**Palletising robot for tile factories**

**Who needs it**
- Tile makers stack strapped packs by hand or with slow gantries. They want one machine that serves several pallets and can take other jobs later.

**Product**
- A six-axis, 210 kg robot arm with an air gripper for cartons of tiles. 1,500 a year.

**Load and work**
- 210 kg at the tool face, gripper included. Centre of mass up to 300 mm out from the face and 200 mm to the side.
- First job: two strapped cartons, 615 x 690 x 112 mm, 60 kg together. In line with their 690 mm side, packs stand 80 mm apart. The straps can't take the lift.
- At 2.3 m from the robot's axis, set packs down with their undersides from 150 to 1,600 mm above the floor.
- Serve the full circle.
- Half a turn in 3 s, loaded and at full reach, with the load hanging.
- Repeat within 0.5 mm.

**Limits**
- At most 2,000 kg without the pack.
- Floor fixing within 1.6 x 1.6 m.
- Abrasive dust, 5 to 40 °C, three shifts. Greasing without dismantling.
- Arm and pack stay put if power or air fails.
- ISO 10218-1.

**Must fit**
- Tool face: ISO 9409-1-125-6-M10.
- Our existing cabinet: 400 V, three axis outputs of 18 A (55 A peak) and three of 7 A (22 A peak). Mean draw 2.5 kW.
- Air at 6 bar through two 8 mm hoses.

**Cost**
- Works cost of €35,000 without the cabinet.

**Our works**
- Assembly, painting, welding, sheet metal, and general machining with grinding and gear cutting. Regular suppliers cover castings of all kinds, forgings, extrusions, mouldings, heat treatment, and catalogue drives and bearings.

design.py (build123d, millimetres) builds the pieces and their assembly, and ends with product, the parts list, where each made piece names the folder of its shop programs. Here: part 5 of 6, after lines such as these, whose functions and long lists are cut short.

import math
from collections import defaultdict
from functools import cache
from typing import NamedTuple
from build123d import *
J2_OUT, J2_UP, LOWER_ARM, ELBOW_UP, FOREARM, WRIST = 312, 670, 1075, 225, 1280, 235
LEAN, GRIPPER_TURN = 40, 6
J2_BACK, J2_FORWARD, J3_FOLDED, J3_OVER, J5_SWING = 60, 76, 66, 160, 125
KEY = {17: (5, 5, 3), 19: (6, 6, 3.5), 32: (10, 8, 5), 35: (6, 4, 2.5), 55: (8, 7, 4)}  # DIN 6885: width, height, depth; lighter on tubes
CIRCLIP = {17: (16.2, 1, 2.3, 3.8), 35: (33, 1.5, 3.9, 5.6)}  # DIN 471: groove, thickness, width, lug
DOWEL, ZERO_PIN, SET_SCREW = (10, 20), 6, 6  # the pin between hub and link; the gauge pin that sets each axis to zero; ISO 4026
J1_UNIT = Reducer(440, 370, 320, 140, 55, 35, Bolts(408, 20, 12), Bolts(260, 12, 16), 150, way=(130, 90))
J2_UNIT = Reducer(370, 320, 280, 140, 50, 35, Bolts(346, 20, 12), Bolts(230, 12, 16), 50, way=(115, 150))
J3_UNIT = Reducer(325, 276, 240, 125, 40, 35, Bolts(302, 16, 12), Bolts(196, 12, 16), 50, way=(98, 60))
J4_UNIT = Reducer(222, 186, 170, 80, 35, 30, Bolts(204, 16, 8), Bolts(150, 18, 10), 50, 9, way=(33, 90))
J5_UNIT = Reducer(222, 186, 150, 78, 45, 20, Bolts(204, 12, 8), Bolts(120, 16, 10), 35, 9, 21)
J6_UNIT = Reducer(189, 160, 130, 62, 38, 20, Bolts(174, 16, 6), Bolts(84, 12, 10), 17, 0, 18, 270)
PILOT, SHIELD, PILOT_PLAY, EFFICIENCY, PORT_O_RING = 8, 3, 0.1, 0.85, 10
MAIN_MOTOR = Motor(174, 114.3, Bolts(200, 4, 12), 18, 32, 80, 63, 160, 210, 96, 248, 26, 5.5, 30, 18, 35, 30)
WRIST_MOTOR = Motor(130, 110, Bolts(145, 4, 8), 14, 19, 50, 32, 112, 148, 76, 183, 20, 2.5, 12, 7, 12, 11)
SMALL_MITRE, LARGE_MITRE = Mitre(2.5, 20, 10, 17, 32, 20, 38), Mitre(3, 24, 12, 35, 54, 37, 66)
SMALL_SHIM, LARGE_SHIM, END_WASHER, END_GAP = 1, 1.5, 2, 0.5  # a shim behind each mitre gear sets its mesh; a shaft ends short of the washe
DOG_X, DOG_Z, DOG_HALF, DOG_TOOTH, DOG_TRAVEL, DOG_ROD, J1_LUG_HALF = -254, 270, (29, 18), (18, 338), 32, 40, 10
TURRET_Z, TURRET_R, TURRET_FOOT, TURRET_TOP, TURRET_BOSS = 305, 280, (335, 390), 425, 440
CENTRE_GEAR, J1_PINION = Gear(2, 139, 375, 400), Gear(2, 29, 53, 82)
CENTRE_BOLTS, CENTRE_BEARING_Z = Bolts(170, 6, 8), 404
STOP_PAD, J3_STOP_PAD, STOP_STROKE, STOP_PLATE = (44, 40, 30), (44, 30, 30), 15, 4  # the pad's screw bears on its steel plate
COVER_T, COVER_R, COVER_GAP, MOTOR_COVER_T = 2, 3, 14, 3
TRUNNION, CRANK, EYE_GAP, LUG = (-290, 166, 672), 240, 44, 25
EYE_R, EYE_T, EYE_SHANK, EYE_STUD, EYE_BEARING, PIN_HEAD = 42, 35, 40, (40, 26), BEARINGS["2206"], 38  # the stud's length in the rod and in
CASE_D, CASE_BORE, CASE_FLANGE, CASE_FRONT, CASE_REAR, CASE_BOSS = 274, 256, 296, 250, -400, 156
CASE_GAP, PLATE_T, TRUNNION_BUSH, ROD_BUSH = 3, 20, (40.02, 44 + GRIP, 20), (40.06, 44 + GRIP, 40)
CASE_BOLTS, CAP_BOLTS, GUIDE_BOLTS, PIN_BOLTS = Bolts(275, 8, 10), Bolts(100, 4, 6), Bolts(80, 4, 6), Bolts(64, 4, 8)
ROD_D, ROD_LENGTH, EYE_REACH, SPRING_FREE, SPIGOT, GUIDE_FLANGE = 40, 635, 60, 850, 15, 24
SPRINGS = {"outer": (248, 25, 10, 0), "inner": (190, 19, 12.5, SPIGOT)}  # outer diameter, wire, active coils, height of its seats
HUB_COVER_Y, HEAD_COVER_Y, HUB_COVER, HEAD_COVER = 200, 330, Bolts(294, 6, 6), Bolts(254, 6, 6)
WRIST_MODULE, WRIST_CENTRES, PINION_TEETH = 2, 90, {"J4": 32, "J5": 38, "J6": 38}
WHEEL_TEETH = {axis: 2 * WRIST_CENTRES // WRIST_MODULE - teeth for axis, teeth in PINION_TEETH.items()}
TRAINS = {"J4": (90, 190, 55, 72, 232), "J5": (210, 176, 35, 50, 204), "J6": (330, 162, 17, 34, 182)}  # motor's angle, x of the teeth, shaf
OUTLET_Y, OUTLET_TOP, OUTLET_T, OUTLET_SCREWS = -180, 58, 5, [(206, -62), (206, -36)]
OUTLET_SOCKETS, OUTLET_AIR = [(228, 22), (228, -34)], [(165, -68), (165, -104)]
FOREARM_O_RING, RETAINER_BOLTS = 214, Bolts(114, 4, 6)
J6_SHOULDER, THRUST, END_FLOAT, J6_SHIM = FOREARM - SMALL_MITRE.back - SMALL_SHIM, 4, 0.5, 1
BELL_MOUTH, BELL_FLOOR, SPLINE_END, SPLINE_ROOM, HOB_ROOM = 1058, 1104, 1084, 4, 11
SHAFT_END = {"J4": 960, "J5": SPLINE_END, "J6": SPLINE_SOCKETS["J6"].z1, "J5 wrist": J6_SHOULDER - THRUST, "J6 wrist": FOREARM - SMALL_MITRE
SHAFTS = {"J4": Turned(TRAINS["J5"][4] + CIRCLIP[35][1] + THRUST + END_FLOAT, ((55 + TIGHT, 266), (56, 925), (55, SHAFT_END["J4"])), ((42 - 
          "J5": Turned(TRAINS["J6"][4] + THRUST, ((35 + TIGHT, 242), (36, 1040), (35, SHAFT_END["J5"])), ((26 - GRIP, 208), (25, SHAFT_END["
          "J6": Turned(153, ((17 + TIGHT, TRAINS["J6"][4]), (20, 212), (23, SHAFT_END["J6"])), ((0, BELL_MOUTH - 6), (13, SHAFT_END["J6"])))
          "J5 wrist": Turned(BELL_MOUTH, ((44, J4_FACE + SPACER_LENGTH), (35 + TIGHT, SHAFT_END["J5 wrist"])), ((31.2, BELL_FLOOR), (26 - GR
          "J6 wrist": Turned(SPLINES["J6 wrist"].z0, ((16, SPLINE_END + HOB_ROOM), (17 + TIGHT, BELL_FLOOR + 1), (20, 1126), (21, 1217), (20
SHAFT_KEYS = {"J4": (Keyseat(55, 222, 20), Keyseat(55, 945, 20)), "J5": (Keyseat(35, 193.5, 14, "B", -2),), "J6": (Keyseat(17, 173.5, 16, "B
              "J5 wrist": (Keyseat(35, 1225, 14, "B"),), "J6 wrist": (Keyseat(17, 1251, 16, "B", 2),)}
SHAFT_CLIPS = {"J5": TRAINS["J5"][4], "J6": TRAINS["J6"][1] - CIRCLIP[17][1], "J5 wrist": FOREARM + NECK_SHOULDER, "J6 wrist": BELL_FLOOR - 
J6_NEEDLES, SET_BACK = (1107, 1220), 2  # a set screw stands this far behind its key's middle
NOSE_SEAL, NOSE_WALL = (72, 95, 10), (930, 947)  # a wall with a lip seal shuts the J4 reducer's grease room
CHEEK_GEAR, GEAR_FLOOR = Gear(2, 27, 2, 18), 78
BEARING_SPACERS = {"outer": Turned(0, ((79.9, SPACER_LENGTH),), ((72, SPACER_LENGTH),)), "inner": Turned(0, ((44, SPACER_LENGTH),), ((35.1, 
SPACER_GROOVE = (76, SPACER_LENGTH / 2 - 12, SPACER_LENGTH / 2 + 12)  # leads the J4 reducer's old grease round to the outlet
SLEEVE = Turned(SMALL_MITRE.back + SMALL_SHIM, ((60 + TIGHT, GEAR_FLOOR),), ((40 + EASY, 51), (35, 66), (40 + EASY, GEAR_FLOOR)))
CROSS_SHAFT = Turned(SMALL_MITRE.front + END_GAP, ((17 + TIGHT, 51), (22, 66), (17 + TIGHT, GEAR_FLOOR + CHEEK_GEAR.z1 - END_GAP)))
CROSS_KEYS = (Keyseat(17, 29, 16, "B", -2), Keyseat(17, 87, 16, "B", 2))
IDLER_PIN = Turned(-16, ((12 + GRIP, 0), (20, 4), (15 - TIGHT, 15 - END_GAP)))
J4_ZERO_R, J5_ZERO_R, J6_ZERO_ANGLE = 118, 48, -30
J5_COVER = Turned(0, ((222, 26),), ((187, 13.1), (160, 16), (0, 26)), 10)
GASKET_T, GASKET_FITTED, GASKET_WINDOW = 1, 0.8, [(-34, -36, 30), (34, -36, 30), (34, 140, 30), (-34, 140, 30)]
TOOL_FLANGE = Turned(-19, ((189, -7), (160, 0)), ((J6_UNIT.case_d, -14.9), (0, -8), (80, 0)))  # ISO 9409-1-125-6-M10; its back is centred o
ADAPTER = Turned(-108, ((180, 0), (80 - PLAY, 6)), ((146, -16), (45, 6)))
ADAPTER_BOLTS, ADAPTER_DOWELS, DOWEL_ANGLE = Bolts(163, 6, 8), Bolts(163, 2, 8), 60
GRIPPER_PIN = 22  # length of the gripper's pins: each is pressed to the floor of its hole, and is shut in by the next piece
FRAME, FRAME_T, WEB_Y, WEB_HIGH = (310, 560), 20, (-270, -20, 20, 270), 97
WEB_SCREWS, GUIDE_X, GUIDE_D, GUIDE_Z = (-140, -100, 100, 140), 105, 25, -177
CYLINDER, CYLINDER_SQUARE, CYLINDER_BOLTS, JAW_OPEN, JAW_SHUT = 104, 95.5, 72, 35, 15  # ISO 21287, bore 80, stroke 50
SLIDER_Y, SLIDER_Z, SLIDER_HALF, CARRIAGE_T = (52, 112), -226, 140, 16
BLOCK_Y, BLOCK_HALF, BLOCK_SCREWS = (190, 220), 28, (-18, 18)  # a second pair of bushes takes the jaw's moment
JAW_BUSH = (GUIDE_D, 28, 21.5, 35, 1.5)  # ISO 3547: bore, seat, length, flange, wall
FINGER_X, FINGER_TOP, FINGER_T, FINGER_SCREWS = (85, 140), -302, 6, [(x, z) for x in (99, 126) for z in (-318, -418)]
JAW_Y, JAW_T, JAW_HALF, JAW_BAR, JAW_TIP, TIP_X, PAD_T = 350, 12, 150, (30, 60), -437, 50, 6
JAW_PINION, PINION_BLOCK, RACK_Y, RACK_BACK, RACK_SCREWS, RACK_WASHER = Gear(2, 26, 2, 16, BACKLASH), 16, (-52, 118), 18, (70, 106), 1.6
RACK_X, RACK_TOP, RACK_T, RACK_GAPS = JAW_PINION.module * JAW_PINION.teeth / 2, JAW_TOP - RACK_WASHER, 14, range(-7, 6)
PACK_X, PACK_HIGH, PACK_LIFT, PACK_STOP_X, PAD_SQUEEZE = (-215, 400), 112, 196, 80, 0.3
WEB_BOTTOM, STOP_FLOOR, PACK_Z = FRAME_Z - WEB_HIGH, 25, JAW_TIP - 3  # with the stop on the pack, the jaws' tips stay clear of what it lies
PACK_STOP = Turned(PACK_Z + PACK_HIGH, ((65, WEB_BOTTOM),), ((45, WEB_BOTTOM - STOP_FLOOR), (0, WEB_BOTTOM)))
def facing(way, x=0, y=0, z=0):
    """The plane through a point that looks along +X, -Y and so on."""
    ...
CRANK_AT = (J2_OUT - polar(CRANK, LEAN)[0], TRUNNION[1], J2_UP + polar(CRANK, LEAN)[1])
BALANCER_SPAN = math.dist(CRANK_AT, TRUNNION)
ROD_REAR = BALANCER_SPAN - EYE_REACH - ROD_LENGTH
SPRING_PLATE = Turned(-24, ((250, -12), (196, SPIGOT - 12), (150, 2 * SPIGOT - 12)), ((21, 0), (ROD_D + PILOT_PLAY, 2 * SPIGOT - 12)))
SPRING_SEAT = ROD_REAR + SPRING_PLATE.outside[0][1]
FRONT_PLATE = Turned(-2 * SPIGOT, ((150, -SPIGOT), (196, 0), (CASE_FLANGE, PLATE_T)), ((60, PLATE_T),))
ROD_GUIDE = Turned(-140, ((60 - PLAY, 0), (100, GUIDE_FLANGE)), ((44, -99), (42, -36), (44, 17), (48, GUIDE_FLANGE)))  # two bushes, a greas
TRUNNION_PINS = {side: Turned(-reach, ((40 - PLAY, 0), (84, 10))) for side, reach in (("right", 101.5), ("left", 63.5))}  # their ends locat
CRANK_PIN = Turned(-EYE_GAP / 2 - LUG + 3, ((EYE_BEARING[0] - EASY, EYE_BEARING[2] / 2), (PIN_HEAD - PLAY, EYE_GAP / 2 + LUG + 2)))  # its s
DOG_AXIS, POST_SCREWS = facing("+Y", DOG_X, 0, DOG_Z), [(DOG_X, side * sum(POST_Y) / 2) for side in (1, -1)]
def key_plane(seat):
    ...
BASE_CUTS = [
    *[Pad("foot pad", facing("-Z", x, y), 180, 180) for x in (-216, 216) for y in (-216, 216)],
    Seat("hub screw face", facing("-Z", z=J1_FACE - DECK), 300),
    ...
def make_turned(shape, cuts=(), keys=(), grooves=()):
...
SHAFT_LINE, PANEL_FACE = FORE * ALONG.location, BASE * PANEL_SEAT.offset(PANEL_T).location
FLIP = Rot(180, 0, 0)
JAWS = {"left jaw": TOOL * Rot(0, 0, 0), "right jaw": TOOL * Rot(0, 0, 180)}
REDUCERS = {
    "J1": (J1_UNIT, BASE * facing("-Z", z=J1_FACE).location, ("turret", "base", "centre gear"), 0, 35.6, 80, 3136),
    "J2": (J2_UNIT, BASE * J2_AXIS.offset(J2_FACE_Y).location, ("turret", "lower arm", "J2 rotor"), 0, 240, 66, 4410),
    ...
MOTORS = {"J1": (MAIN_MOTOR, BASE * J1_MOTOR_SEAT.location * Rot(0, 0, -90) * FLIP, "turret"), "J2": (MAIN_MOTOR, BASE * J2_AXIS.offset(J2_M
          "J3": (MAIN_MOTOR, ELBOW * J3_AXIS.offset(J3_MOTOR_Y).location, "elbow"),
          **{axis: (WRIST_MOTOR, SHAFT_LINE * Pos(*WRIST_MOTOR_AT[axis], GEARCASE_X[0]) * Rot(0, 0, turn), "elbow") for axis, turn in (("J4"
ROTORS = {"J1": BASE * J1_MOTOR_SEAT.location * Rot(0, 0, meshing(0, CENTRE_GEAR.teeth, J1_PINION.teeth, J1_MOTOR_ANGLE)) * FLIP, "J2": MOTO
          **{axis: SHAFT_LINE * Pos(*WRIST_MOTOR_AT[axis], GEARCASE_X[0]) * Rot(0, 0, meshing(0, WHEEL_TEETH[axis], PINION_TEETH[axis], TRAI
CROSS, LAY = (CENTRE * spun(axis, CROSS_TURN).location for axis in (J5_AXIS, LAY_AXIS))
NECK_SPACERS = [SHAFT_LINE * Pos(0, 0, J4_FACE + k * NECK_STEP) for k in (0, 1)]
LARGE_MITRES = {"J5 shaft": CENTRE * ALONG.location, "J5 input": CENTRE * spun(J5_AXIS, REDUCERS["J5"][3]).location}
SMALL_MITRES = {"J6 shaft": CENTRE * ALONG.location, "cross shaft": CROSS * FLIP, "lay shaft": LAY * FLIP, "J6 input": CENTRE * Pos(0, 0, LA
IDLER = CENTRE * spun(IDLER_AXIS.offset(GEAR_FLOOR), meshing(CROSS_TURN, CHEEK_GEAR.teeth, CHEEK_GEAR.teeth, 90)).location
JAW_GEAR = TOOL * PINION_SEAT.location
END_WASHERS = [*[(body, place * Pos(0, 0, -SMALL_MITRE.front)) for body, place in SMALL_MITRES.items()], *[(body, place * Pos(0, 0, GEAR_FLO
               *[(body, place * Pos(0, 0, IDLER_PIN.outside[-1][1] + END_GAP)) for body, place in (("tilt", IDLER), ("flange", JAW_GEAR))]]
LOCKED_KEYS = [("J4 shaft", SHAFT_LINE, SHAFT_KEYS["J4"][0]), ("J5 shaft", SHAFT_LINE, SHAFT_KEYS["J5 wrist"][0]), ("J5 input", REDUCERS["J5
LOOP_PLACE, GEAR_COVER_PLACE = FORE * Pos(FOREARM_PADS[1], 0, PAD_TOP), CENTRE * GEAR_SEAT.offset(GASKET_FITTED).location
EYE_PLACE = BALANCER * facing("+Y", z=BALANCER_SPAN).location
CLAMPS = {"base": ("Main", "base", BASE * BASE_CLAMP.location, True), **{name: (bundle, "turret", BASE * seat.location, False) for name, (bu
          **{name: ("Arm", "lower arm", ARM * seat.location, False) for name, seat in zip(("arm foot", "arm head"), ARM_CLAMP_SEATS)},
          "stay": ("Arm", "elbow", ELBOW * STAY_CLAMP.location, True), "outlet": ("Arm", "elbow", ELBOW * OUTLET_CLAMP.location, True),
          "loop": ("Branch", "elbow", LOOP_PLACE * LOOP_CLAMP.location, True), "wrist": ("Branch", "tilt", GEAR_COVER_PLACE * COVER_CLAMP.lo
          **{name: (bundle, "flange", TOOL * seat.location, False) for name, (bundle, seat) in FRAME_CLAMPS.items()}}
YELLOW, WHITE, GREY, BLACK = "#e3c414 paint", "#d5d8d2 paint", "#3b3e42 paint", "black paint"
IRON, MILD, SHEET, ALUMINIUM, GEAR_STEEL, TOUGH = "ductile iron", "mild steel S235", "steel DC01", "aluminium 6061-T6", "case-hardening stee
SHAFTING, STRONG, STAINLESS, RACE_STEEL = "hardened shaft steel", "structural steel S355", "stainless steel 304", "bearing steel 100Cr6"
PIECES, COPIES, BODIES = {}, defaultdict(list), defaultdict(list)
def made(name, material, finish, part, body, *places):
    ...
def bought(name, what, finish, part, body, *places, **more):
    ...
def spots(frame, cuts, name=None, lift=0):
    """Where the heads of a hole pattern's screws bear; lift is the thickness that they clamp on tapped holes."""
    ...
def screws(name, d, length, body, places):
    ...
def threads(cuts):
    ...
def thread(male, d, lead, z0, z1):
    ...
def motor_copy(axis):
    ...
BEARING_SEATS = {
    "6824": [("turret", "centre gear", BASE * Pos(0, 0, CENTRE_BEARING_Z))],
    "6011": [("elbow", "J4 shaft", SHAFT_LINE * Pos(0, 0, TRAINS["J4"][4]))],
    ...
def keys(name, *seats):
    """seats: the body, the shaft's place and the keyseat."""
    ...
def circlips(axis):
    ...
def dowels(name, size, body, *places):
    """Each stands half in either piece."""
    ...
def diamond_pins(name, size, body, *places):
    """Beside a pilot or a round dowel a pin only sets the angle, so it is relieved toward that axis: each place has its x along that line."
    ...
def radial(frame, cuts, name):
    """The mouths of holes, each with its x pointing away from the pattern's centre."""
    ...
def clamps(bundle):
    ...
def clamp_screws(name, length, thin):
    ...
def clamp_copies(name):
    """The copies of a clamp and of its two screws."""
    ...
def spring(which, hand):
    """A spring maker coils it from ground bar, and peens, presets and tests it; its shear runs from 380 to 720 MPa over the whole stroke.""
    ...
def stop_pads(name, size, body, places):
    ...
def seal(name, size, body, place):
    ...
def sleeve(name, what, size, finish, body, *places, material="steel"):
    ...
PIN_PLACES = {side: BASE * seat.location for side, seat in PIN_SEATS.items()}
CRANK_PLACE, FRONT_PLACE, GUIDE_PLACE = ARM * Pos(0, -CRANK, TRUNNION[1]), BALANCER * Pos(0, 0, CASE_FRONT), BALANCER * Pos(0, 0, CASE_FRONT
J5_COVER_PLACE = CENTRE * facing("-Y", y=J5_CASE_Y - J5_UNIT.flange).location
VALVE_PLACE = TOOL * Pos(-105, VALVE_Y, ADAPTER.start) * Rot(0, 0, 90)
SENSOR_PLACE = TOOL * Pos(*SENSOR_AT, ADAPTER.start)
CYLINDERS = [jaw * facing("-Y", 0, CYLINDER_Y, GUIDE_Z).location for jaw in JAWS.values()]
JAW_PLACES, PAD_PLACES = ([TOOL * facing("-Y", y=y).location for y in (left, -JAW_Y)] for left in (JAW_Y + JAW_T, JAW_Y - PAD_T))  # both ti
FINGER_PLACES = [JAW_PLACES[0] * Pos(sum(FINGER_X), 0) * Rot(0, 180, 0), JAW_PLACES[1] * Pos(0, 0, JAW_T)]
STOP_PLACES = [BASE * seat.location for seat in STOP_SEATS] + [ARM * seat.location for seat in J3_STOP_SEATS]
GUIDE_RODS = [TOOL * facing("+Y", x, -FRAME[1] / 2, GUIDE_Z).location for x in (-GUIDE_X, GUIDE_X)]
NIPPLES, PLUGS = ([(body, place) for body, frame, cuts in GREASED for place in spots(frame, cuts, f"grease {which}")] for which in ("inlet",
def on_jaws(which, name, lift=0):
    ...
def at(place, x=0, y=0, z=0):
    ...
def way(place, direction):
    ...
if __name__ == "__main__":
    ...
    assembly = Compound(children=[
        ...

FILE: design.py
        *screws("Pipe screw", 6, 16, "base", spots(REDUCERS["J1"][1], reducer_cuts(J1_UNIT, "carrier"), "pipe screws", 6)),  # Pipe screw
        *seal("Pipe seal", (100, 120, 12), "turret", BASE * facing("-Z", z=433).location),  # Pipe seal
        *made("Centre gear", TOUGH, "steel", make_gear("centre"), "centre gear", BASE),  # Centre gear
        *screws("Centre gear screw", 8, 30, "centre gear", spots(BASE, GEAR_CUTS["centre"])),  # Centre gear screw
        *made("J1 pinion", TOUGH, "steel", make_gear("J1 pinion"), "J1 rotor", ROTORS["J1"]),  # J1 pinion
        *sleeve("J1 end washer", "shaft end washer", (8.4, 42, 3), "blackened steel", "J1 rotor", ROTORS["J1"] * Pos(0, 0, J1_PINION.z1)),  # J1 end washer
        *screws("J1 hub screw", 16, 55, "base", spots(BASE, BASE_CUTS, "J1 hub screws")),  # J1 hub screw
        *made("Turret", IRON, YELLOW, make_turret(), "turret", BASE),  # Turret
        *screws("J1 case screw", 12, 55, "turret", spots(BASE, TURRET_CUTS, "J1 case screws", J1_UNIT.flange)),  # J1 case screw
        *screws("J2 case screw", 12, 55, "turret", spots(BASE, TURRET_CUTS, "J2 case screws", J2_UNIT.flange)),  # J2 case screw
        *stop_pads("Stop pad", STOP_PAD, "turret", STOP_PLACES[:2]),  # Stop pad
        *stop_pads("J3 stop pad", J3_STOP_PAD, "lower arm", STOP_PLACES[2:]),  # J3 stop pad
        *screws("Stop pad screw", 6, 12, ("turret", "lower arm"), [p * Pos(0, 0, STOP_PLATE) for p in STOP_PLACES]),  # Stop pad screw
        *made("J1 motor cover", SHEET, YELLOW, make_motor_cover("J1"), "turret", MOTORS["J1"][1]),  # J1 motor cover
        *made("J1 cover top", SHEET, YELLOW, make_motor_cover_end("J1"), "turret", MOTORS["J1"][1]),  # J1 cover top
        *made("J2 motor cover", SHEET, YELLOW, make_motor_cover("J2"), "turret", MOTORS["J2"][1]),  # J2 motor cover
        *made("J2 cover end", SHEET, YELLOW, make_motor_cover_end("J2"), "turret", MOTORS["J2"][1]),  # J2 cover end
        *sleeve("Cover spacer", "spacer sleeve", (8.4, 18, COVER_GAP), "zinc steel", "turret", *[p for axis in MOTOR_COVERS for p in spots(MOTORS[axis][1], motor_cuts(MAIN_MOTOR, "stator"))]),  # Cover spacer
        *screws("Cover screw", 8, 30, "turret", [p for axis in MOTOR_COVERS for p in spots(MOTORS[axis][1], motor_cuts(MAIN_MOTOR, "stator"), lift=COVER_GAP + MOTOR_COVER_T)]),  # Cover screw
        *made("Lower arm", IRON, YELLOW, make_lower_arm(), "lower arm", ARM),  # Lower arm
        *screws("J2 hub screw", 16, 55, "lower arm", spots(ARM, ARM_CUTS, "J2 hub screws")),  # J2 hub screw
        *screws("J3 hub screw", 16, 45, "lower arm", spots(ARM, ARM_CUTS, "J3 hub screws")),  # J3 hub screw
        *made("Hub cover", SHEET, YELLOW, make_disc(HUB_COVER, 3), "lower arm", ARM * Pos(0, 0, HUB_COVER_Y)),  # Hub cover
        *made("Head cover", SHEET, YELLOW, make_disc(HEAD_COVER, 3), "lower arm", ARM * Pos(LOWER_ARM, 0, HEAD_COVER_Y)),  # Head cover
        *screws("Arm cover screw", 6, 12, "lower arm", spots(ARM, ARM_CUTS, "J2 cover screws", 3) + spots(ARM, ARM_CUTS, "J3 cover screws", 3)),  # Arm cover screw
        *clamps("Main"),  # Main clamp
        *clamps("Arm"),  # Arm clamp
        *clamps("J2"),  # J2 clamp
        *clamps("Branch"),  # Branch clamp
        *clamps("Gripper"),  # Gripper clamp
        *clamp_screws("Clamp screw", 12, False),  # Clamp screw
        *clamp_screws("Short clamp screw", 8, True),  # Short clamp screw
        *made("Balancer case", IRON, YELLOW, make_balancer_case(), "balancer", BALANCER),  # Balancer case
        *made("Balancer front plate", "steel C45", YELLOW, make_turned(FRONT_PLATE, FRONT_PLATE_CUTS), "balancer", FRONT_PLACE),  # Balancer front plate
        *screws("Front plate screw", 10, 25, "balancer", spots(FRONT_PLACE, FRONT_PLATE_CUTS, "front plate screws")),  # Front plate screw
        *made("Rod guide", "steel C45", "blackened steel", make_turned(ROD_GUIDE, GUIDE_CUTS), "balancer", GUIDE_PLACE),  # Rod guide
        *sleeve("Rod bush", "wrapped bronze bush with grease pockets, ISO 3547,", ROD_BUSH, "bronze", "balancer", *[GUIDE_PLACE * Pos(0, 0, z) for z in (ROD_GUIDE.start + 1, ROD_GUIDE.inside[1][1])], material="phosphor bronze"),  # Rod bush
        *bought("Rod wiper", "rod wiper 40 x 48 x 7, NBR in a steel case", "black rubber", make_seal(ROD_D, 48, 7), "balancer", GUIDE_PLACE * Pos(0, 0, ROD_GUIDE.inside[2][1]), material="rubber NBR"),  # Rod wiper
        *screws("Guide screw", 6, 35, "balancer", spots(GUIDE_PLACE, GUIDE_CUTS, "guide screws")),  # Guide screw
        *made("Balancer cap", SHEET, YELLOW, make_disc(CAP_BOLTS, 3, 4), "balancer", BALANCER * Pos(0, 0, CASE_REAR - 3)),  # Balancer cap
        *screws("Cap screw", 6, 12, "balancer", spots(BALANCER, BALANCER_CUTS, "cap screws", 3)),  # Cap screw
        *sleeve("Trunnion bush", "PTFE-lined steel bush, ISO 3547,", TRUNNION_BUSH, "steel", "balancer", *[BALANCER * facing(way).offset(CASE_BOSS - TRUNNION_BUSH[2]).location for way in ("-Y", "+Y")]),  # Trunnion bush
        *spring("outer", "right"),  # Outer spring
        *spring("inner", "left"),  # Inner spring
        *made("Balancer rod", SHAFTING, "ground steel", make_bar(ROD_D, ROD_LENGTH, ROD_CUTS), "balancer rod", BALANCER * Pos(0, 0, ROD_REAR)),  # Balancer rod
        *made("Spring plate", "steel C45", "blackened steel", make_turned(SPRING_PLATE), "balancer rod", BALANCER * Pos(0, 0, ROD_REAR)),  # Spring plate
        *screws("Spring plate screw", 20, 60, "balancer rod", spots(BALANCER * Pos(0, 0, ROD_REAR), ROD_CUTS, "spring plate screw", -SPRING_PLATE.start)),  # Spring plate screw
        *made("Rod eye", STRONG, YELLOW, make_rod_eye(), "balancer rod", EYE_PLACE),  # Rod eye
        *bought("Eye stud", "stud M24 x 2, class 10.9, set with threadlocker", "blackened steel", make_bar(24, sum(EYE_STUD), ()), "balancer rod", BALANCER * Pos(0, 0, BALANCER_SPAN - EYE_REACH - EYE_STUD[0]),
                material="steel", threads=thread(True, 24, 2, 0, sum(EYE_STUD))),  # Eye stud
        *made("Right trunnion pin", TOUGH, "blackened steel", make_turned(TRUNNION_PINS["right"], PIN_CUTS), "turret", PIN_PLACES["right"]),  # Right trunnion pin
        *made("Left trunnion pin", TOUGH, "blackened steel", make_turned(TRUNNION_PINS["left"], PIN_CUTS), "turret", PIN_PLACES["left"]),  # Left trunnion pin
        *screws("Trunnion screw", 8, 25, "turret", spots(BASE, TURRET_CUTS, "trunnion screws", 10)),  # Trunnion screw
        *made("Crank pin", TOUGH, "blackened steel", make_turned(CRANK_PIN, CRANK_PIN_CUTS), "lower arm", CRANK_PLACE),  # Crank pin
        *sleeve("Eye spacer", "hardened spacer ring", (EYE_BEARING[0] + 0.1, PIN_HEAD, (EYE_GAP - EYE_BEARING[2]) / 2), "ground steel", "lower arm", CRANK_PLACE * Pos(0, 0, -EYE_GAP / 2)),  # Eye spacer
        *sleeve("Crank pin washer", "shaft end washer", (13, 44, 5), "blackened steel", "lower arm", ARM * CRANK_BACK.location),  # Crank pin washer
        *screws("Crank pin screw", 12, 30, "lower arm", [ARM * CRANK_BACK.offset(5).location]),  # Crank pin screw
        *made("Elbow housing", IRON, YELLOW, make_elbow_housing(), "elbow", ELBOW),  # Elbow housing
        *screws("J3 case screw", 12, 55, "elbow", spots(ELBOW, ELBOW_CUTS, "J3 case screws", J3_UNIT.flange)),  # J3 case screw
        *screws("Boss plug", 10, 12, "elbow", spots(ELBOW, ELBOW_CUTS, "boss plugs")),  # Boss plug
        *made("Hood", SHEET, YELLOW, make_hood(), "elbow", ELBOW),  # Hood
        *made("Hood front", SHEET, YELLOW, make_hood_wall("front"), "elbow", ELBOW),  # Hood front
        *made("Hood rear", SHEET, YELLOW, make_hood_wall("rear"), "elbow", ELBOW),  # Hood rear
        *made("Hood lid", SHEET, YELLOW, make_hood_lid(), "elbow", ELBOW),  # Hood lid
        *bought("Lid nut", "CLINCH M4", "zinc steel", make_clinch_nut(), "elbow", *[p * FLIP for p in spots(ELBOW, HOOD_CUTS, lift=-COVER_T)]),  # Lid nut
        *screws("Lid screw", 4, 8, "elbow", spots(ELBOW, HOOD_CUTS, lift=COVER_T)),  # Lid screw
        *screws("Hood screw", 6, 12, "elbow", spots(ELBOW, ELBOW_CUTS, "hood screws", COVER_T)),  # Hood screw
        *sleeve("Hood spacer", "spacer sleeve", (6.4, 14, 58), "zinc steel", "elbow", *spots(MOTORS["J3"][1], motor_cuts(MAIN_MOTOR, "brake"))),  # Hood spacer
        *screws("Hood side screw", 6, 70, "elbow", spots(MOTORS["J3"][1], motor_cuts(MAIN_MOTOR, "brake"), lift=58 + COVER_T)),  # Hood side screw

        *made("Outlet bracket", MILD, YELLOW, make_outlet_bracket(), "elbow", ELBOW),  # Outlet bracket
        *made("Outlet apron", SHEET, YELLOW, make_outlet_apron(), "elbow", ELBOW),  # Outlet apron
        *screws("Outlet screw", 8, 16, "elbow", spots(ELBOW, ELBOW_CUTS, "outlet screws", OUTLET_T)),  # Outlet screw
        *bought("User socket", "heavy-duty bulkhead housing with cap", "grey paint", make_socket("10B", True), "elbow", *[ELBOW * OUTLET_FACE.location * Pos(*p) for p in OUTLET_SOCKETS], material="aluminium", grams=220),  # User socket
        *screws("User socket screw", 4, 8, "elbow", spots(ELBOW, OUTLET_CUTS, "socket screws", 4)),  # User socket screw
        *made("Cable stay", MILD, YELLOW, make_cable_stay(), "elbow", ELBOW),  # Cable stay
        *screws("Stay screw", 8, 20, "elbow", spots(ELBOW, ELBOW_CUTS, "stay screws", CABLE_STAY.t)),  # Stay screw
        *made("Forearm", "aluminium A356", YELLOW, make_forearm(), "elbow", FORE),  # Forearm
        *made("Bearing retainer", MILD, "steel", make_disc(RETAINER_BOLTS, 4, 83), "elbow", FORE * facing("-X", FOREARM_REAR).location),  # Bearing retainer
        *screws("Retainer screw", 6, 16, "elbow", spots(FORE, FOREARM_CUTS, "retainer screws", 4)),  # Retainer screw
        *bought("Forearm washer", "ISO7089 M12", "blackened steel", make_ring(13, 24, 2.5), "elbow", *spots(FORE, FOREARM_CUTS, "forearm screws")),  # Forearm washer
        *screws("Forearm screw", 12, 40, "elbow", spots(FORE, FOREARM_CUTS, "forearm screws", 2.5)),  # Forearm screw
        *made("Hose loop", STAINLESS, "stainless steel", make_hose_loop(), "elbow", LOOP_PLACE),  # Hose loop
        *screws("Loop screw", 8, 20, "elbow", [LOOP_PLACE * Pos(*p, HOSE_LOOP.t) for p in LOOP_SCREWS]),  # Loop screw
        *made("J4 pinion", TOUGH, "steel", make_gear("J4 pinion"), "J4 rotor", ROTORS["J4"]),  # J4 pinion
        *made("J4 wheel", TOUGH, "steel", make_gear("J4 wheel"), "J4 shaft", SHAFT_LINE),  # J4 wheel
        *made("J4 shaft", TOUGH, "ground steel", make_drive_shaft("J4"), "J4 shaft", SHAFT_LINE),  # J4 shaft
        *keys("J4 key", *[("J4 shaft", SHAFT_LINE, seat) for seat in SHAFT_KEYS["J4"]]),  # J4 key
        *made("J5 pinion", TOUGH, "steel", make_gear("J5 pinion"), "J5 rotor", ROTORS["J5"]),  # J5 pinion
        *made("J5 wheel", TOUGH, "steel", make_gear("J5 wheel"), "J5 shaft", SHAFT_LINE),  # J5 wheel
        *made("J5 shaft", RACE_STEEL, "ground steel", make_drive_shaft("J5"), "J5 shaft", SHAFT_LINE),  # J5 shaft
        *made("J5 wrist shaft", TOUGH, "ground steel", make_drive_shaft("J5 wrist"), "J5 shaft", SHAFT_LINE),  # J5 wrist shaft
        *keys("J5 key", *[("J5 shaft", SHAFT_LINE, seat) for seat in SHAFT_KEYS["J5"] + SHAFT_KEYS["J5 wrist"]]),  # J5 key
        *made("J6 pinion", TOUGH, "steel", make_gear("J6 pinion"), "J6 rotor", ROTORS["J6"]),  # J6 pinion
        *made("J6 wheel", TOUGH, "steel", make_gear("J6 wheel"), "J6 shaft", SHAFT_LINE),  # J6 wheel
        *made("J6 shaft", TOUGH, "ground steel", make_drive_shaft("J6"), "J6 shaft", SHAFT_LINE),  # J6 shaft
        *made("J6 wrist shaft", GEAR_STEEL, "ground steel", make_drive_shaft("J6 wrist"), "J6 shaft", SHAFT_LINE),  # J6 wrist shaft
        *keys("J6 key", *[("J6 shaft", SHAFT_LINE, seat) for seat in SHAFT_KEYS["J6"] + SHAFT_KEYS["J6 wrist"]]),  # J6 key
        *sleeve("Pinion washer", "shaft end washer", (6.4, 30, 2), "blackened steel", [f"{axis} rotor" for axis in TRAINS], *[ROTORS[axis] * Pos(0, 0, WRIST_MOTOR.shaft_end + 4) for axis in TRAINS]),  # Pinion washer
        *screws("Wrist draw bolt", 6, 20, [f"{axis} rotor" for axis in TRAINS], [ROTORS[axis] * Pos(0, 0, WRIST_MOTOR.shaft_end + 6) for axis in TRAINS]),  # Wrist draw bolt
        *seal("J4 shaft seal", (55, 72, 8), "elbow", SHAFT_LINE * Pos(0, 0, FOREARM_REAR + 28) * FLIP),  # J4 shaft seal
        *seal("Nose seal", NOSE_SEAL, "elbow", SHAFT_LINE * Pos(0, 0, NOSE_WALL[1] - NOSE_SEAL[2])),  # Nose seal
        *seal("J5 shaft seal", (35, 42, 4), "J4 shaft", SHAFT_LINE * Pos(0, 0, SHAFTS["J4"].start + 26) * FLIP),  # J5 shaft seal
        *seal("J6 shaft seal", (20, 26, 4), "J5 shaft", SHAFT_LINE * Pos(0, 0, SHAFTS["J5"].inside[0][1]) * FLIP),  # J6 shaft seal
        *sleeve("J5 needle bearing", "needle bearing", (35.05, 42, 20), "ground steel", "J4 shaft", SHAFT_LINE * Pos(0, 0, SHAFTS["J4"].start + 1), material="bearing steel"),  # J5 needle bearing
        *sleeve("J6 needle bearing", "needle bearing", (20.05, 26, 16), "ground steel", "J5 shaft", *[SHAFT_LINE * Pos(0, 0, x) for x in J6_NEEDLES], material="bearing steel"),  # J6 needle bearing
        *sleeve("J6 thrust bearing", "needle thrust bearing with two washers,", (20.1, 34.8, THRUST), "ground steel", "J6 shaft", *[SHAFT_LINE * Pos(0, 0, x) for x in (TRAINS["J6"][4], SHAFT_END["J5 wrist"])], material="bearing steel"),  # J6 thrust bearing
        *sleeve("Bell thrust bearing", "needle thrust bearing with two washers,", (17.1, 29.8, THRUST), "ground steel", "J6 shaft", SHAFT_LINE * Pos(0, 0, BELL_FLOOR - THRUST), material="bearing steel"),  # Bell thrust bearing
        *sleeve("J5 thrust bearing", "needle thrust bearing with two washers,", (35.1, 51.8, THRUST), "ground steel", "J5 shaft", SHAFT_LINE * Pos(0, 0, SHAFT_CLIPS["J5"] + CIRCLIP[35][1]), material="bearing steel"),  # J5 thrust bearing
        *sleeve("J6 steady bush", "plain bush", (20.3, 26.02, 15), "white plastic", "J5 shaft", SHAFT_LINE * Pos(0, 0, SHAFTS["J5"].start + 1), material="POM"),  # J6 steady bush
        *circlips("J5"),  # J5 circlip
        *circlips("J6"),  # J6 circlip
        *sleeve("J6 shim", "shim ring DIN 988, picked to set the end play,", (17.1, 24, J6_SHIM), "ground steel", "J6 shaft", *[SHAFT_LINE * Pos(0, 0, x - J6_SHIM) for x in (SHAFT_CLIPS["J6"], BELL_FLOOR - THRUST)]),  # J6 shim
        *bought("Set screw", "ISO4026 M6x6", "blackened steel", make_set_screw(), [body for body, *_ in LOCKED_KEYS], *[p * Pos(0, 0, -SET_BACK) * key_plane(seat).offset(KEY[seat.shaft][1] + SET_SCREW).location for _, p, seat in LOCKED_KEYS]),  # Set screw
        *screws("J4 case screw", 8, 40, "elbow", spots(REDUCERS["J4"][1], reducer_cuts(J4_UNIT, "case"))),  # J4 case screw
        *made("Wrist body", IRON, YELLOW, make_wrist_body(), "wrist", CENTRE),  # Wrist body
        *made("Bearing spacer", STRONG, "steel", make_turned(BEARING_SPACERS["outer"], SPACER_CUTS, grooves=[SPACER_GROOVE]), "wrist", *NECK_SPACERS),  # Bearing spacer
        *made("Inner spacer", STRONG, "steel", make_turned(BEARING_SPACERS["inner"]), "J5 shaft", NECK_SPACERS[1]),  # Inner spacer
        *screws("J4 hub screw", 10, 30, "wrist", spots(CENTRE, WRIST_CUTS, "J4 hub screws")),  # J4 hub screw
        *bought("Large mitre gear", "ground mitre gear, module 3, 24 teeth, bore 35", "ground steel", make_mitre_gear(LARGE_MITRE), LARGE_MITRES, *LARGE_MITRES.values(), material="hardened steel", threads=threads(MITRE_CUTS)),  # Large mitre gear
        *bought("Small mitre gear", "ground mitre gear, module 2.5, 20 teeth, bore 17", "ground steel", make_mitre_gear(SMALL_MITRE), SMALL_MITRES, *SMALL_MITRES.values(), material="hardened steel"),  # Small mitre gear
        *sleeve("Large mitre shim", "shim ring, picked to set the mesh,", (35.1, 45, LARGE_SHIM), "ground steel", LARGE_MITRES, *[p * Pos(0, 0, -LARGE_MITRE.back - LARGE_SHIM) for p in LARGE_MITRES.values()]),  # Large mitre shim
        *sleeve("Small mitre shim", "shim ring, picked to set the mesh,", (17.1, 29, SMALL_SHIM), "ground steel", SMALL_MITRES, *[p * Pos(0, 0, -SMALL_MITRE.back - SMALL_SHIM) for p in SMALL_MITRES.values()]),  # Small mitre shim
        *sleeve("End washer", "shaft end washer", (6.4, 22, END_WASHER), "blackened steel", [body for body, _ in END_WASHERS], *[p for _, p in END_WASHERS]),  # End washer
        *screws("End screw", 6, 12, [body for body, _ in END_WASHERS], [p * Pos(0, 0, END_WASHER) for _, p in END_WASHERS]),  # End screw
        *keys("J5 key", LOCKED_KEYS[-1]),  # J5 key
        *keys("J6 key", *[(body, place, seat) for body, place in (("cross shaft", CROSS), ("lay shaft", LAY)) for seat in CROSS_KEYS], ("J6 input", REDUCERS["J6"][1], INPUT_KEYS["J6"])),  # J6 key
        *made("Bearing sleeve", "steel C45", "steel", make_turned(SLEEVE), ("wrist", "tilt"), CROSS, LAY),  # Bearing sleeve
        *made("Cross shaft", TOUGH, "steel", make_turned(CROSS_SHAFT, CROSS_SHAFT_CUTS, CROSS_KEYS), ("cross shaft", "lay shaft"), CROSS, LAY),  # Cross shaft
        *made("Cheek gear", TOUGH, "steel", make_gear("cheek"), ("cross shaft", "lay shaft"), CROSS * Pos(0, 0, GEAR_FLOOR), LAY * Pos(0, 0, GEAR_FLOOR)),  # Cheek gear
        *made("Idler gear", TOUGH, "steel", make_gear("idler"), "idler", IDLER),  # Idler gear
        *made("Idler pin", TOUGH, "steel", make_turned(IDLER_PIN, IDLER_PIN_CUTS), ("tilt", "flange"), IDLER, JAW_GEAR),  # Idler pin
        *seal("Cheek seal", (60, 72, 8), "tilt", CROSS * Pos(0, 0, GEAR_FLOOR - 18)),  # Cheek seal
        *made("Tilt housing", IRON, YELLOW, make_tilt_housing(), "tilt", CENTRE),  # Tilt housing
        *screws("J5 hub screw", 10, 75, "wrist", spots(REDUCERS["J5"][1], reducer_cuts(J5_UNIT, "carrier"), "hub screws")),  # J5 hub screw
        *screws("J5 case screw", 8, 25, "tilt", spots(REDUCERS["J5"][1], reducer_cuts(J5_UNIT, "case"), "case screws")),  # J5 case screw
        *made("J5 cover", ALUMINIUM, YELLOW, make_turned(J5_COVER, J5_COVER_CUTS), "tilt", J5_COVER_PLACE),  # J5 cover
        *screws("J5 cover screw", 6, 20, "tilt", spots(J5_COVER_PLACE, J5_COVER_CUTS, "cover screws")),  # J5 cover screw
        *made("Gear cover gasket", "rubber NBR", "black rubber", make_gear_cover_gasket(), "tilt", CENTRE * GEAR_SEAT.offset((GASKET_FITTED - GASKET_T) / 2).location),  # Gear cover gasket
        *made("Gear cover", MILD, YELLOW, make_gear_cover(), "tilt", GEAR_COVER_PLACE),  # Gear cover
        *screws("Gear cover screw", 6, 16, "tilt", spots(CENTRE, TILT_CUTS, "gear cover screws", 6 + GASKET_FITTED)),  # Gear cover screw
        *screws("J6 hub screw", 10, 60, "tilt", spots(REDUCERS["J6"][1], reducer_cuts(J6_UNIT, "carrier"), "hub screws")),  # J6 hub screw
        *made("Tool flange", "steel C45", "blackened steel", make_turned(TOOL_FLANGE, TOOL_FLANGE_CUTS), "flange", TOOL * FLIP),  # Tool flange
        *screws("Flange screw", 6, 25, "flange", spots(TOOL * FLIP, TOOL_FLANGE_CUTS, "flange screws")),  # Flange screw
        *diamond_pins("Flange dowel", (ZERO_PIN, 20), "flange", TOOL * FLIP * Pos(*FLANGE_DOWEL, TOOL_FLANGE.start) * Rot(0, 0, J6_ZERO_ANGLE) * FLIP),  # Flange dowel
        *bought("Grease nipple", "cone grease nipple DIN 71412 A, M10 x 1", "zinc steel", make_nipple(), [body for body, _ in NIPPLES], *[p for _, p in NIPPLES], material="steel", threads=thread(True, 10, 1, 0, -5.5)),  # Grease nipple
        *bought("Grease plug", "taper screw plug DIN906 M10x1, steel, hexagon socket 5", "blackened steel", make_plug(), [body for body, _ in PLUGS], *[p for _, p in PLUGS], material="steel", threads=thread(True, 10, 1, 0, -8)),  # Grease plug
        *diamond_pins("Tool dowel", (DOWEL[0], GRIPPER_PIN), "flange", TOOL * Pos(*TOOL_DOWEL[0])),  # Tool dowel
        *dowels("Frame dowel", (ADAPTER_DOWELS.thread, GRIPPER_PIN), "flange", spots(TOOL, ADAPTER_CUTS, "frame dowels")[0]),  # Frame dowel
        *diamond_pins("Frame diamond pin", (ADAPTER_DOWELS.thread, GRIPPER_PIN), "flange", radial(TOOL, ADAPTER_CUTS, "frame dowels")[1] * FLIP),  # Frame diamond pin
        *made("Gripper adapter", ALUMINIUM, BLACK, make_turned(ADAPTER, ADAPTER_CUTS), "flange", TOOL),  # Gripper adapter
        *screws("Tool screw", 10, 30, "flange", spots(TOOL * FLIP, TOOL_FLANGE_CUTS, "tool screws", 16)),  # Tool screw
        *made("Frame plate", ALUMINIUM, "anodised aluminium", make_block("frame plate"), "flange", TOOL),  # Frame plate
        *screws("Adapter screw", 8, 35, "flange", spots(TOOL, ADAPTER_CUTS, "adapter screws", FRAME_T)),  # Adapter screw
        *made("Web", ALUMINIUM, "anodised aluminium", make_block("web"), "flange", *[TOOL * Pos(0, y) for y in WEB_Y]),  # Web
        *screws("Web screw", 8, 25, "flange", spots(TOOL, BLOCKS["frame plate"][3], "web screws")),  # Web screw
        *screws("Web plug", 10, 16, "flange", [p for jaw in JAWS.values() for p in spots(jaw * Pos(0, WEB_Y[-1]), BLOCKS["web"][3], "web plugs")]),  # Web plug
        *made("Pack stop", ALUMINIUM, BLACK, make_turned(PACK_STOP, PACK_STOP_CUTS), "flange", TOOL * Pos(PACK_STOP_X, 0)),  # Pack stop
        *screws("Pack stop screw", 10, 140, "flange", spots(TOOL * Pos(PACK_STOP_X, 0), PACK_STOP_CUTS)),  # Pack stop screw
        *made("Pinion block", ALUMINIUM, "anodised aluminium", make_block("pinion block"), "flange", TOOL),  # Pinion block
        *screws("Pinion block screw", 8, 120, "flange", spots(TOOL, BLOCKS["pinion block"][3], "block screws")),  # Pinion block screw
        *made("Jaw pinion", GEAR_STEEL, "steel", make_gear("jaw"), "jaw pinion", JAW_GEAR),  # Jaw pinion
        *made("Guide rod", SHAFTING, "ground steel", make_turned(GUIDE_ROD, GUIDE_ROD_CUTS), "flange", *GUIDE_RODS),  # Guide rod
        *sleeve("Rod washer", "shaft end washer", (8.4, 32, 3), "zinc steel", "flange", *[p for place in GUIDE_RODS for p in spots(place, GUIDE_ROD_CUTS)]),  # Rod washer
        *screws("Guide rod screw", 8, 16, "flange", [p for place in GUIDE_RODS for p in spots(place, GUIDE_ROD_CUTS, lift=3)]),  # Guide rod screw
        *bought("Cylinder body", "compact air cylinder ISO 21287 80 x 50, 3010 N out and 2820 N in at 6 bar, with position switch", "anodised aluminium", make_cylinder("body"), "flange", *CYLINDERS, material="aluminium", grams=1300, threads=threads(CYLINDER_CUTS["body"])),  # Cylinder body
        *bought("Cylinder rod", "compact air cylinder ISO 21287 80 x 50, 3010 N out and 2820 N in at 6 bar, with position switch", "chrome", make_cylinder("rod"), JAWS, *[p * Pos(0, 0, JAW_OPEN) for p in CYLINDERS], material="steel", grams=520, threads=threads(CYLINDER_CUTS["rod"])),  # Cylinder rod
        *screws("Cylinder screw", 10, 35, "flange", [p for place in CYLINDERS for p in spots(place, CYLINDER_CUTS["body"], lift=FRAME_T)]),  # Cylinder screw
        *bought("Valve block", "manifold of two 5/2 solenoid valves, 24 V, with check valves and pressure switch", "grey plastic", make_valve_block(), "flange", VALVE_PLACE, material="aluminium", grams=900),  # Valve block
        *screws("Valve screw", 6, 16, "flange", spots(TOOL, BLOCKS["frame plate"][3], "valve screws", 8)),  # Valve screw
        *bought("Sensor box", "sensor junction box, 2 x M8, 24 V", "black plastic", make_sensor_box(), "flange", SENSOR_PLACE, material="PBT", grams=160),  # Sensor box
        *screws("Sensor box screw", 6, 16, "flange", spots(TOOL, BLOCKS["frame plate"][3], "sensor box screws", 8)),  # Sensor box screw
        *made("Slider", ALUMINIUM, "anodised aluminium", make_block("slider"), JAWS, *JAWS.values()),  # Slider
        *made("Bush block", ALUMINIUM, "anodised aluminium", make_block("bush block"), JAWS, *[jaw * Pos(x, 0) for jaw in JAWS.values() for x in (-GUIDE_X, GUIDE_X)]),  # Bush block
        *bought("Jaw bush", "flanged composite bush {} x {} x {}, flange {}".format(*JAW_BUSH), "steel", make_flanged_bush(), JAWS,
                *[jaw * facing(side, x, y, GUIDE_Z).location for jaw in JAWS.values() for side, y in (("-Y", SLIDER_Y[0]), ("+Y", BLOCK_Y[1])) for x in (-GUIDE_X, GUIDE_X)], material="steel with bronze and PTFE lining", grams=24),  # Jaw bush
        *screws("Piston rod screw", 12, 60, JAWS, on_jaws("slider", "rod screw")),  # Piston rod screw
        *made("Carriage", ALUMINIUM, "anodised aluminium", make_block("carriage"), JAWS, *JAWS.values()),  # Carriage
        *screws("Carriage screw", 10, 35, JAWS, on_jaws("slider", "carriage screws", CARRIAGE_T)),  # Carriage screw
        *screws("Block screw", 10, 35, JAWS, on_jaws("carriage", "block screws")),  # Block screw
        *made("Jaw bar", ALUMINIUM, "anodised aluminium", make_block("jaw bar"), JAWS, *JAWS.values()),  # Jaw bar
        *screws("Bar screw", 10, 35, JAWS, on_jaws("carriage", "bar screws")),  # Bar screw
        *made("Jaw", ALUMINIUM, "anodised aluminium", make_jaw(), JAWS, *JAW_PLACES),  # Jaw
        *screws("Jaw screw", 8, 25, JAWS, on_jaws("jaw bar", "jaw screws", JAW_T)),  # Jaw screw
        *made("Jaw pad", "rubber NR", "black rubber", make_jaw_pad(), JAWS, *PAD_PLACES),  # Jaw pad
        *made("Jaw finger", STAINLESS, "stainless steel", make_jaw_finger(), JAWS, *FINGER_PLACES),  # Jaw finger
        *screws("Finger screw", 6, 16, JAWS, [place * Pos(*p, FINGER_T) for place in FINGER_PLACES for p in FINGER_SCREWS]),  # Finger screw
        *made("Rack", "steel C45", "blackened steel", make_rack(), JAWS, *JAWS.values()),  # Rack
        *bought("Rack washer", "ISO7089 M6", "zinc steel", make_ring(6.4, 12, RACK_WASHER), JAWS, *[jaw * Pos(*p, RACK_TOP) for jaw in JAWS.values() for p in RACK_SPOTS]),  # Rack washer
        *screws("Rack screw", 6, 30, JAWS, [jaw * Pos(*p, RACK_TOP - RACK_T) * FLIP for jaw in JAWS.values() for p in RACK_SPOTS]),  # Rack screw
        *bought("Tile pack", "two strapped cartons of tiles", "white paint", make_tile_pack(), "pack", TOOL * Pos(0, 0, PACK_Z), material="ceramic", grams=60000, prop=True),  # Tile pack
    ])

    UP, DOWN, FRONT, REAR, LEFT, RIGHT = (0, 0, 1), (0, 0, -1), (1, 0, 0), (-1, 0, 0), (0, 1, 0), (0, -1, 0)
    OUT, IN, JAW_LEFT, JAW_RIGHT = way(BALANCER, UP), way(BALANCER, DOWN), way(TOOL, LEFT), way(TOOL, RIGHT)

    def put(names, side=None, travel=100, only=None, **more):
        """One step of the order: all copies of the pieces named, or only those of these numbers."""
        copies = [c for name in names.split(", ") for k, c in enumerate(COPIES.get(name, [name]), 1) if not only or k in only]
        return {"put": copies, **({"from": side, "travel": travel} if side else {}), **more}

    def each(name, side, travel):
        return [put(copy, side, travel) for copy in COPIES[name]]

    def group(name, side, travel, *steps):
        return [{"group": name, "steps": list(steps)}, put("@" + name, side, travel)]

    def unit(axis):
        return ", ".join(f"{axis} reducer {part}" for part in ("case", "carrier", "input"))

    def rings(size):
        return f"Bearing {size} outer, Bearing {size} inner"

    def key_side(place):
        return way(place, FRONT)

    def fit_motor(axis):
        size, k = motor_copy(axis)
        shaft, back = way(ROTORS[axis], UP), way(ROTORS[axis], DOWN)
        steps = [put(", ".join(f"{size} motor {part}" for part in ("stator", "rotor", "brake", "encoder", "encoder board")), only=[k]),
                 put(f"Motor O-ring-{axis[1]}", shaft), put(f"{size} motor key-{k}", key_side(ROTORS[axis]))]
        if axis not in ("J2", "J3"):
            steps += [put(f"{axis} pinion", shaft), put("J1 end washer" if axis == "J1" else f"Pinion washer-{k}", shaft), put(f"{size} draw bolt-{k}", shaft)]
        return [*group(f"{axis} motor", back, 300, *steps), put(f"{size} motor screw", back, 60, range(4 * k - 3, 4 * k + 1))]

    def stack(names, side, k):
        return [put(f"{name}-{k}", side) for name in names.split(", ")]

    def fit_mitre(k, side, key):
        return [put(f"Small mitre shim-{k}", side), put(key, side, 30), *stack("Small mitre gear, End washer, End screw", side, k)]

    def fit_sleeve(k):
        return group(f"sleeve {k}", LEFT, 120, put(f"Bearing sleeve-{k}"), put(rings("6203"), RIGHT, only=[2 * k - 1]), put(f"Cross shaft-{k}", LEFT), put(rings("6203"), LEFT, only=[2 * k]),
                     put(f"J6 key-{2 * k + 2}", LEFT, 30), *fit_mitre(k + 1, RIGHT, f"J6 key-{2 * k + 1}"))

    def own(k, names, side=None, travel=100):
        """The copies that belong to one jaw."""
        count = len(COPIES[names.split(", ")[0]]) // 2
        return put(names, side, travel, range(count * (k - 1) + 1, count * k + 1))

    def thread_on(k, outside, inside):
        """One jaw's slider, bush blocks and end web go on the guide rods, which line them up before any screw is tightened."""
        blocks = [group(f"bush block {j}", outside, 100, put(f"Bush block-{j}"), put(f"Jaw bush-{j + 2 * k}", outside)) for j in (2 * k - 1, 2 * k)]
        return [*group(f"slider {k}", outside, 250, own(k, "Slider"), put("Jaw bush", inside, 30, [4 * k - 3, 4 * k - 2]), own(k, "Cylinder body, Cylinder rod", outside), own(k, "Piston rod screw", inside)),
                *blocks[0], *blocks[1], put(f"Web-{7 - 3 * k}", outside)]

    def fit_jaw(k, outside, inside):
        return [*group(f"jaw {k}", DOWN, 150, own(k, "Carriage"), own(k, "Jaw bar", DOWN), own(k, "Bar screw", UP), own(k, "Jaw", outside), own(k, "Jaw screw", outside), own(k, "Jaw pad", inside),
                       own(k, "Jaw finger", outside), own(k, "Finger screw", outside)),
                own(k, "Carriage screw, Block screw", DOWN, 250), own(k, "Cylinder screw", outside), own(k, "Web plug", outside, 25)]

    def fit_clamps(*names):
        """Some are reached from the side: through the pedestal, between the turret's cheeks, behind the outlet and under the wrist."""
        aside = {"base": [[0, 0, -275], [0, -500, 0]], "axis": [[0, 0, 500]], "cheek rear": [[0, 0, 500]], "cheek front": [[0, 36, 0], [-45, 34, 0], [0, 0, 500]],
                 "outlet": [[30, 30, 0], [0, 50, 0], [0, 0, -100], [300, 0, 0]], "gripper": [[0, 0, 40], [0, 300, 0]]}
        return [put(copy, path=[[20 * c for c in way(CLAMPS[name][2], UP)], *aside.get(name, [])]) for name in names for copy in (clamp_copies(name)[0], *clamp_copies(name)[1])]

    def fit_pads(*numbers):
        return [put(copy, way(STOP_PLACES[k - 1], UP), 40) for k in numbers for copy in ((COPIES["Stop pad"] + COPIES["J3 stop pad"])[k - 1], f"Stop pad screw-{k}")]

    def hinge(name, on, moves, place, limits=None):
        return {"name": name, "type": "hinge", "on": on, "moves": moves, "at": place.position, "axis": way(place, UP), **({"range": limits} if limits else {})}

    def spinner(body, on, place):
        return hinge(body, on, body, place)

    def reduces(body, axis, sign):
        return {"follows": body, "drive": axis, "ratio": sign * REDUCERS[axis][4], "between": [f"{axis} reducer input-1", f"{axis} reducer {'case' if axis in ('J5', 'J6') else 'carrier'}-1"], "unit": True}

    def geared(body, driver, ratio, follower_gear, driver_gear):
        return {"follows": body, "drive": driver, "ratio": ratio, "between": [follower_gear, driver_gear]}

    def drive(axis, speed, stage=None, **more):
        """The lesser of what the motor gives through the gearing, and of what the reducer bears at a third of top speed, its mean."""
        (size, k), (*_, ratio, _, at_15_rpm) = motor_copy(axis), REDUCERS[axis]
        geared_down = MOTORS[axis][0].torque * (stage or WHEEL_TEETH[axis] / PINION_TEETH[axis]) * ratio * EFFICIENCY
        rated, peak = round(min(geared_down, at_15_rpm * (15 / (speed / 18)) ** 0.3)), round(min(3 * geared_down, 2.5 * at_15_rpm))
        return {"joint": axis, "by": [f"{size} motor stator-{k}", f"{size} motor rotor-{k}"], "rated": rated, "peak": peak, "speed": speed, "brake": True, **more}

    def joined(how, *pairs):
        return [[name if name[-1].isdigit() and "-" in name else name + "-1" for name in pair.split(" + ")] + [how] for pair in pairs]

    product = {
        "name": "Six-axis palletising robot, 210 kg",
        "yearly": 1500,
        "pieces": PIECES,
        "bodies": BODIES,
        "stands": False, "mounted": ["Floor plate-1", *COPIES["Anchor stud"]],  # the studs go on 170 into the concrete
        "joins": [
            # MIG fillets on the pedestal, TIG seams on the covers
            *joined("weld", *[f"Leg-{k} + {plate}" for k in range(1, 5) for plate in ("Floor plate", "Top plate")],
                    *[f"Gusset-{k} + {other}" for k in range(1, 9) for other in (f"Leg-{(k + 1) // 2}", "Floor plate")],
                    *[f"Side rail-{k} + Leg-{leg}" for k in range(1, 5) for leg in (2 - k % 2, 4 - k % 2)], *[f"Cross rail-{k} + Leg-{leg}" for k in range(1, 5) for leg in (3 - 2 * (k % 2), 4 - 2 * (k % 2))],
                    "Connector panel + Tie bar", "J1 motor cover + J1 cover top", "J2 motor cover + J2 cover end", "Hood + Hood front", "Hood + Hood rear", "Outlet bracket + Outlet apron"),
            *joined("press", "Cable pipe + Pipe flange", "Pipe grommet + Cable pipe", "Sealing cap-1 + J2 reducer carrier", "Sealing cap-2 + J3 reducer carrier", *[f"{nut} + Hood" for nut in COPIES["Lid nut"]],
                    "Bearing 6824 inner + Centre gear", "Pipe seal + Turret", "Trunnion bush-1 + Balancer case", "Trunnion bush-2 + Balancer case", *[f"Hub dowel-{axis[1]} + {axis} reducer carrier" for axis in REDUCERS],
                    "Bearing 6011 inner + J4 shaft", "J4 shaft seal + Forearm", "Nose seal + Forearm", "J5 shaft seal + J4 shaft", "J6 shaft seal + J5 shaft", "J5 needle bearing + J4 shaft", "J6 steady bush + J5 shaft",
                    *[f"{ring}-{k} + J5 wrist shaft" for ring in ("J6 needle bearing", "Bearing 6307 inner") for k in (1, 2)], "Bearing 6903 inner + J6 shaft", *[f"{axis} wheel + {axis} shaft" for axis in TRAINS],
                    "Large mitre gear-1 + J5 wrist shaft", "Large mitre gear-2 + J5 reducer input", *[f"Bearing 6203 inner-{k} + Cross shaft-{(k + 1) // 2}" for k in range(1, 5)], "Bearing 6812 inner + Bearing sleeve-1",
                    *[f"Crush tube-{k} + Stop dog" for k in (1, 2)], "Foot dowel + Top plate", "Foot diamond pin + Top plate", "Bearing 2206 outer + Rod eye",
                    "Rod bush-1 + Rod guide", "Rod bush-2 + Rod guide", "Rod wiper + Rod guide", "Idler pin-2 + Pinion block", "Bearing 6202 outer-2 + Jaw pinion",
                    "Cheek seal + Tilt housing", "Idler pin + Tilt housing", "Bearing 6202 outer + Idler gear", "Tool dowel + Tool flange", "Flange dowel + J6 reducer case", "Frame dowel + Gripper adapter", "Frame diamond pin + Gripper adapter",
                    *[f"Jaw bush-{4 * j + k} + Slider-{j + 1}" for j in (0, 1) for k in (1, 2)], *[f"Jaw bush-{4 * j + k + 2} + Bush block-{2 * j + k}" for j in (0, 1) for k in (1, 2)]),
            # Retaining compound holds the bearing rings that stand still, and the two sleeves; the ring at the tail of the J6 shaft floats
            *joined("glue", "Bearing 6824 outer + Turret", "Bearing 6011 outer + Forearm", *[f"{ring} + Wrist body" for ring in COPIES["Bearing 6307 outer"]], "Bearing 6812 outer + Tilt housing",
                    *[f"Bearing 6203 outer-{k} + Bearing sleeve-{(k + 1) // 2}" for k in range(1, 5)], "Bearing sleeve-1 + Wrist body", "Bearing sleeve-2 + Tilt housing", "Jaw pad-1 + Jaw-1", "Jaw pad-2 + Jaw-2"),
            *joined("snap", "J6 circlip-2 + J6 wrist shaft"),  # it springs into its groove
        ],
        "joints": [
            # The controller ends these ranges; buffers stand 1 degree past those of J1, J2 and J3
            hinge("J1", "base", "turret", BASE * Pos(0, 0, TURRET_Z), [-180, 180]),
            hinge("J2", "turret", "lower arm", REDUCERS["J2"][1], [-J2_BACK - LEAN, J2_FORWARD - LEAN]),
            hinge("J3", "lower arm", "elbow", REDUCERS["J3"][1], [LEAN - J3_OVER, LEAN + J3_FOLDED]),  # 362 degrees against the horizon, with J2
            hinge("J4", "elbow", "wrist", REDUCERS["J4"][1], [-180, 180]),  # near a full turn of J4 or J6 the conduit would bend too tightly
            hinge("J5", "wrist", "tilt", CENTRE * J5_AXIS.location, [-J5_SWING - 90, J5_SWING - 90]),
            hinge("J6", "tilt", "flange", REDUCERS["J6"][1], [-180, 180]),
            *[{"name": jaw, "type": "slide", "on": "flange", "moves": jaw, "at": at(place, 0, SLIDER_Y[1], GUIDE_Z), "axis": way(place, LEFT), "range": [-JAW_SHUT, JAW_OPEN], "after": {"pack": PACK_LIFT}}
              for jaw, place in JAWS.items()],
            {"name": "pack", "type": "slide", "on": "flange", "moves": "pack", "at": at(TOOL, 0, 0, JAW_TIP), "axis": DOWN, "range": [0, PACK_LIFT], "loose": True,
             "after": {"left jaw": JAW_OPEN}, "holds_by": ["Jaw pad-1", "Tile pack-1"]},  # the guides leave 2300 N on each pad, which holds 3.9 times its weight; it stays on the pallet, and the open gripper rises
            spinner("jaw pinion", "flange", JAW_GEAR),
            {"name": "stop dog", "type": "slide", "on": "base", "moves": "stop dog", "at": at(BASE, *DOG_AXIS.origin), "axis": LEFT, "range": [-DOG_TRAVEL, DOG_TRAVEL]},
            spinner("balancer", "turret", BASE * TRUNNION_AXIS.offset(TRUNNION[1]).location),
            {"name": "balancer rod", "type": "slide", "on": "balancer", "moves": "balancer rod", "at": FRONT_PLACE.position, "axis": OUT, "range": [-90, 150]},  # the crank ends its travel
            *[spinner(f"{axis} rotor", MOTORS[axis][2], ROTORS[axis]) for axis in MOTORS],
            spinner("centre gear", "turret", BASE * Pos(0, 0, CENTRE_BEARING_Z)),
            # The J5 and J6 shafts have their second bearing in the next shaft outward, and the cross shaft has both in the wrist body
            spinner("J4 shaft", "elbow", BEARING_SEATS["6011"][0][2]), spinner("J5 shaft", "wrist", BEARING_SEATS["6307"][1][2]), spinner("J6 shaft", "elbow", BEARING_SEATS["6903"][0][2]),
            spinner("J5 input", "wrist", REDUCERS["J5"][1]), spinner("cross shaft", "tilt", CROSS), spinner("idler", "tilt", IDLER), spinner("lay shaft", "tilt", LAY), spinner("J6 input", "tilt", REDUCERS["J6"][1]),
        ],
        "stops": [{"joint": "stop dog", "at": side * DOG_TRAVEL, "between": [f"Crush tube-{k}", "Base-1"]} for k, side in ((1, 1), (2, -1))],
        "followers": [{"joint": "stop dog", "between": ["Stop dog-1", "Turret-1"], "pushed": True}],
        "loops": [{"between": ["balancer rod", "lower arm"], "at": at(BASE, *CRANK_AT), "axis": LEFT}],
        "springs": [{"copy": f"{which.title()} spring-1", "from": ["balancer rod", at(BALANCER, 0, 0, SPRING_SEAT + SPRINGS[which][3])], "to": ["balancer", at(FRONT_PLACE, 0, 0, -SPRINGS[which][3])]} for which in SPRINGS],
        # The wrist is coupled: the J5 shaft also turns once with each turn of J4, and the J6 shaft with each turn of J4 and of J5
        "couples": [
            reduces("centre gear", "J1", 1), geared("J1 rotor", "centre gear", CENTRE_GEAR.teeth / J1_PINION.teeth, "J1 pinion-1", "Centre gear-1"),
            reduces("J2 rotor", "J2", 1), reduces("J3 rotor", "J3", -1), reduces("J4 shaft", "J4", 1),
            reduces("J5 input", "J5", -1), geared("J5 shaft", "J5 input", -1, "Large mitre gear-1", "Large mitre gear-2"),
            reduces("J6 input", "J6", -1), geared("lay shaft", "J6 input", 1, "Small mitre gear-3", "Small mitre gear-4"), geared("idler", "lay shaft", -1, "Idler gear-1", "Cheek gear-2"),
            geared("cross shaft", "idler", -1, "Cheek gear-1", "Idler gear-1"), geared("J6 shaft", "cross shaft", 1, "Small mitre gear-1", "Small mitre gear-2"),
            *[geared(f"{axis} rotor", f"{axis} shaft", -WHEEL_TEETH[axis] / PINION_TEETH[axis], f"{axis} pinion-1", f"{axis} wheel-1") for axis in TRAINS],
            geared("jaw pinion", "left jaw", -math.degrees(1 / RACK_X), "Jaw pinion-1", "Rack-1"), geared("right jaw", "jaw pinion", -math.radians(RACK_X), "Rack-2", "Jaw pinion-1"),
        ],
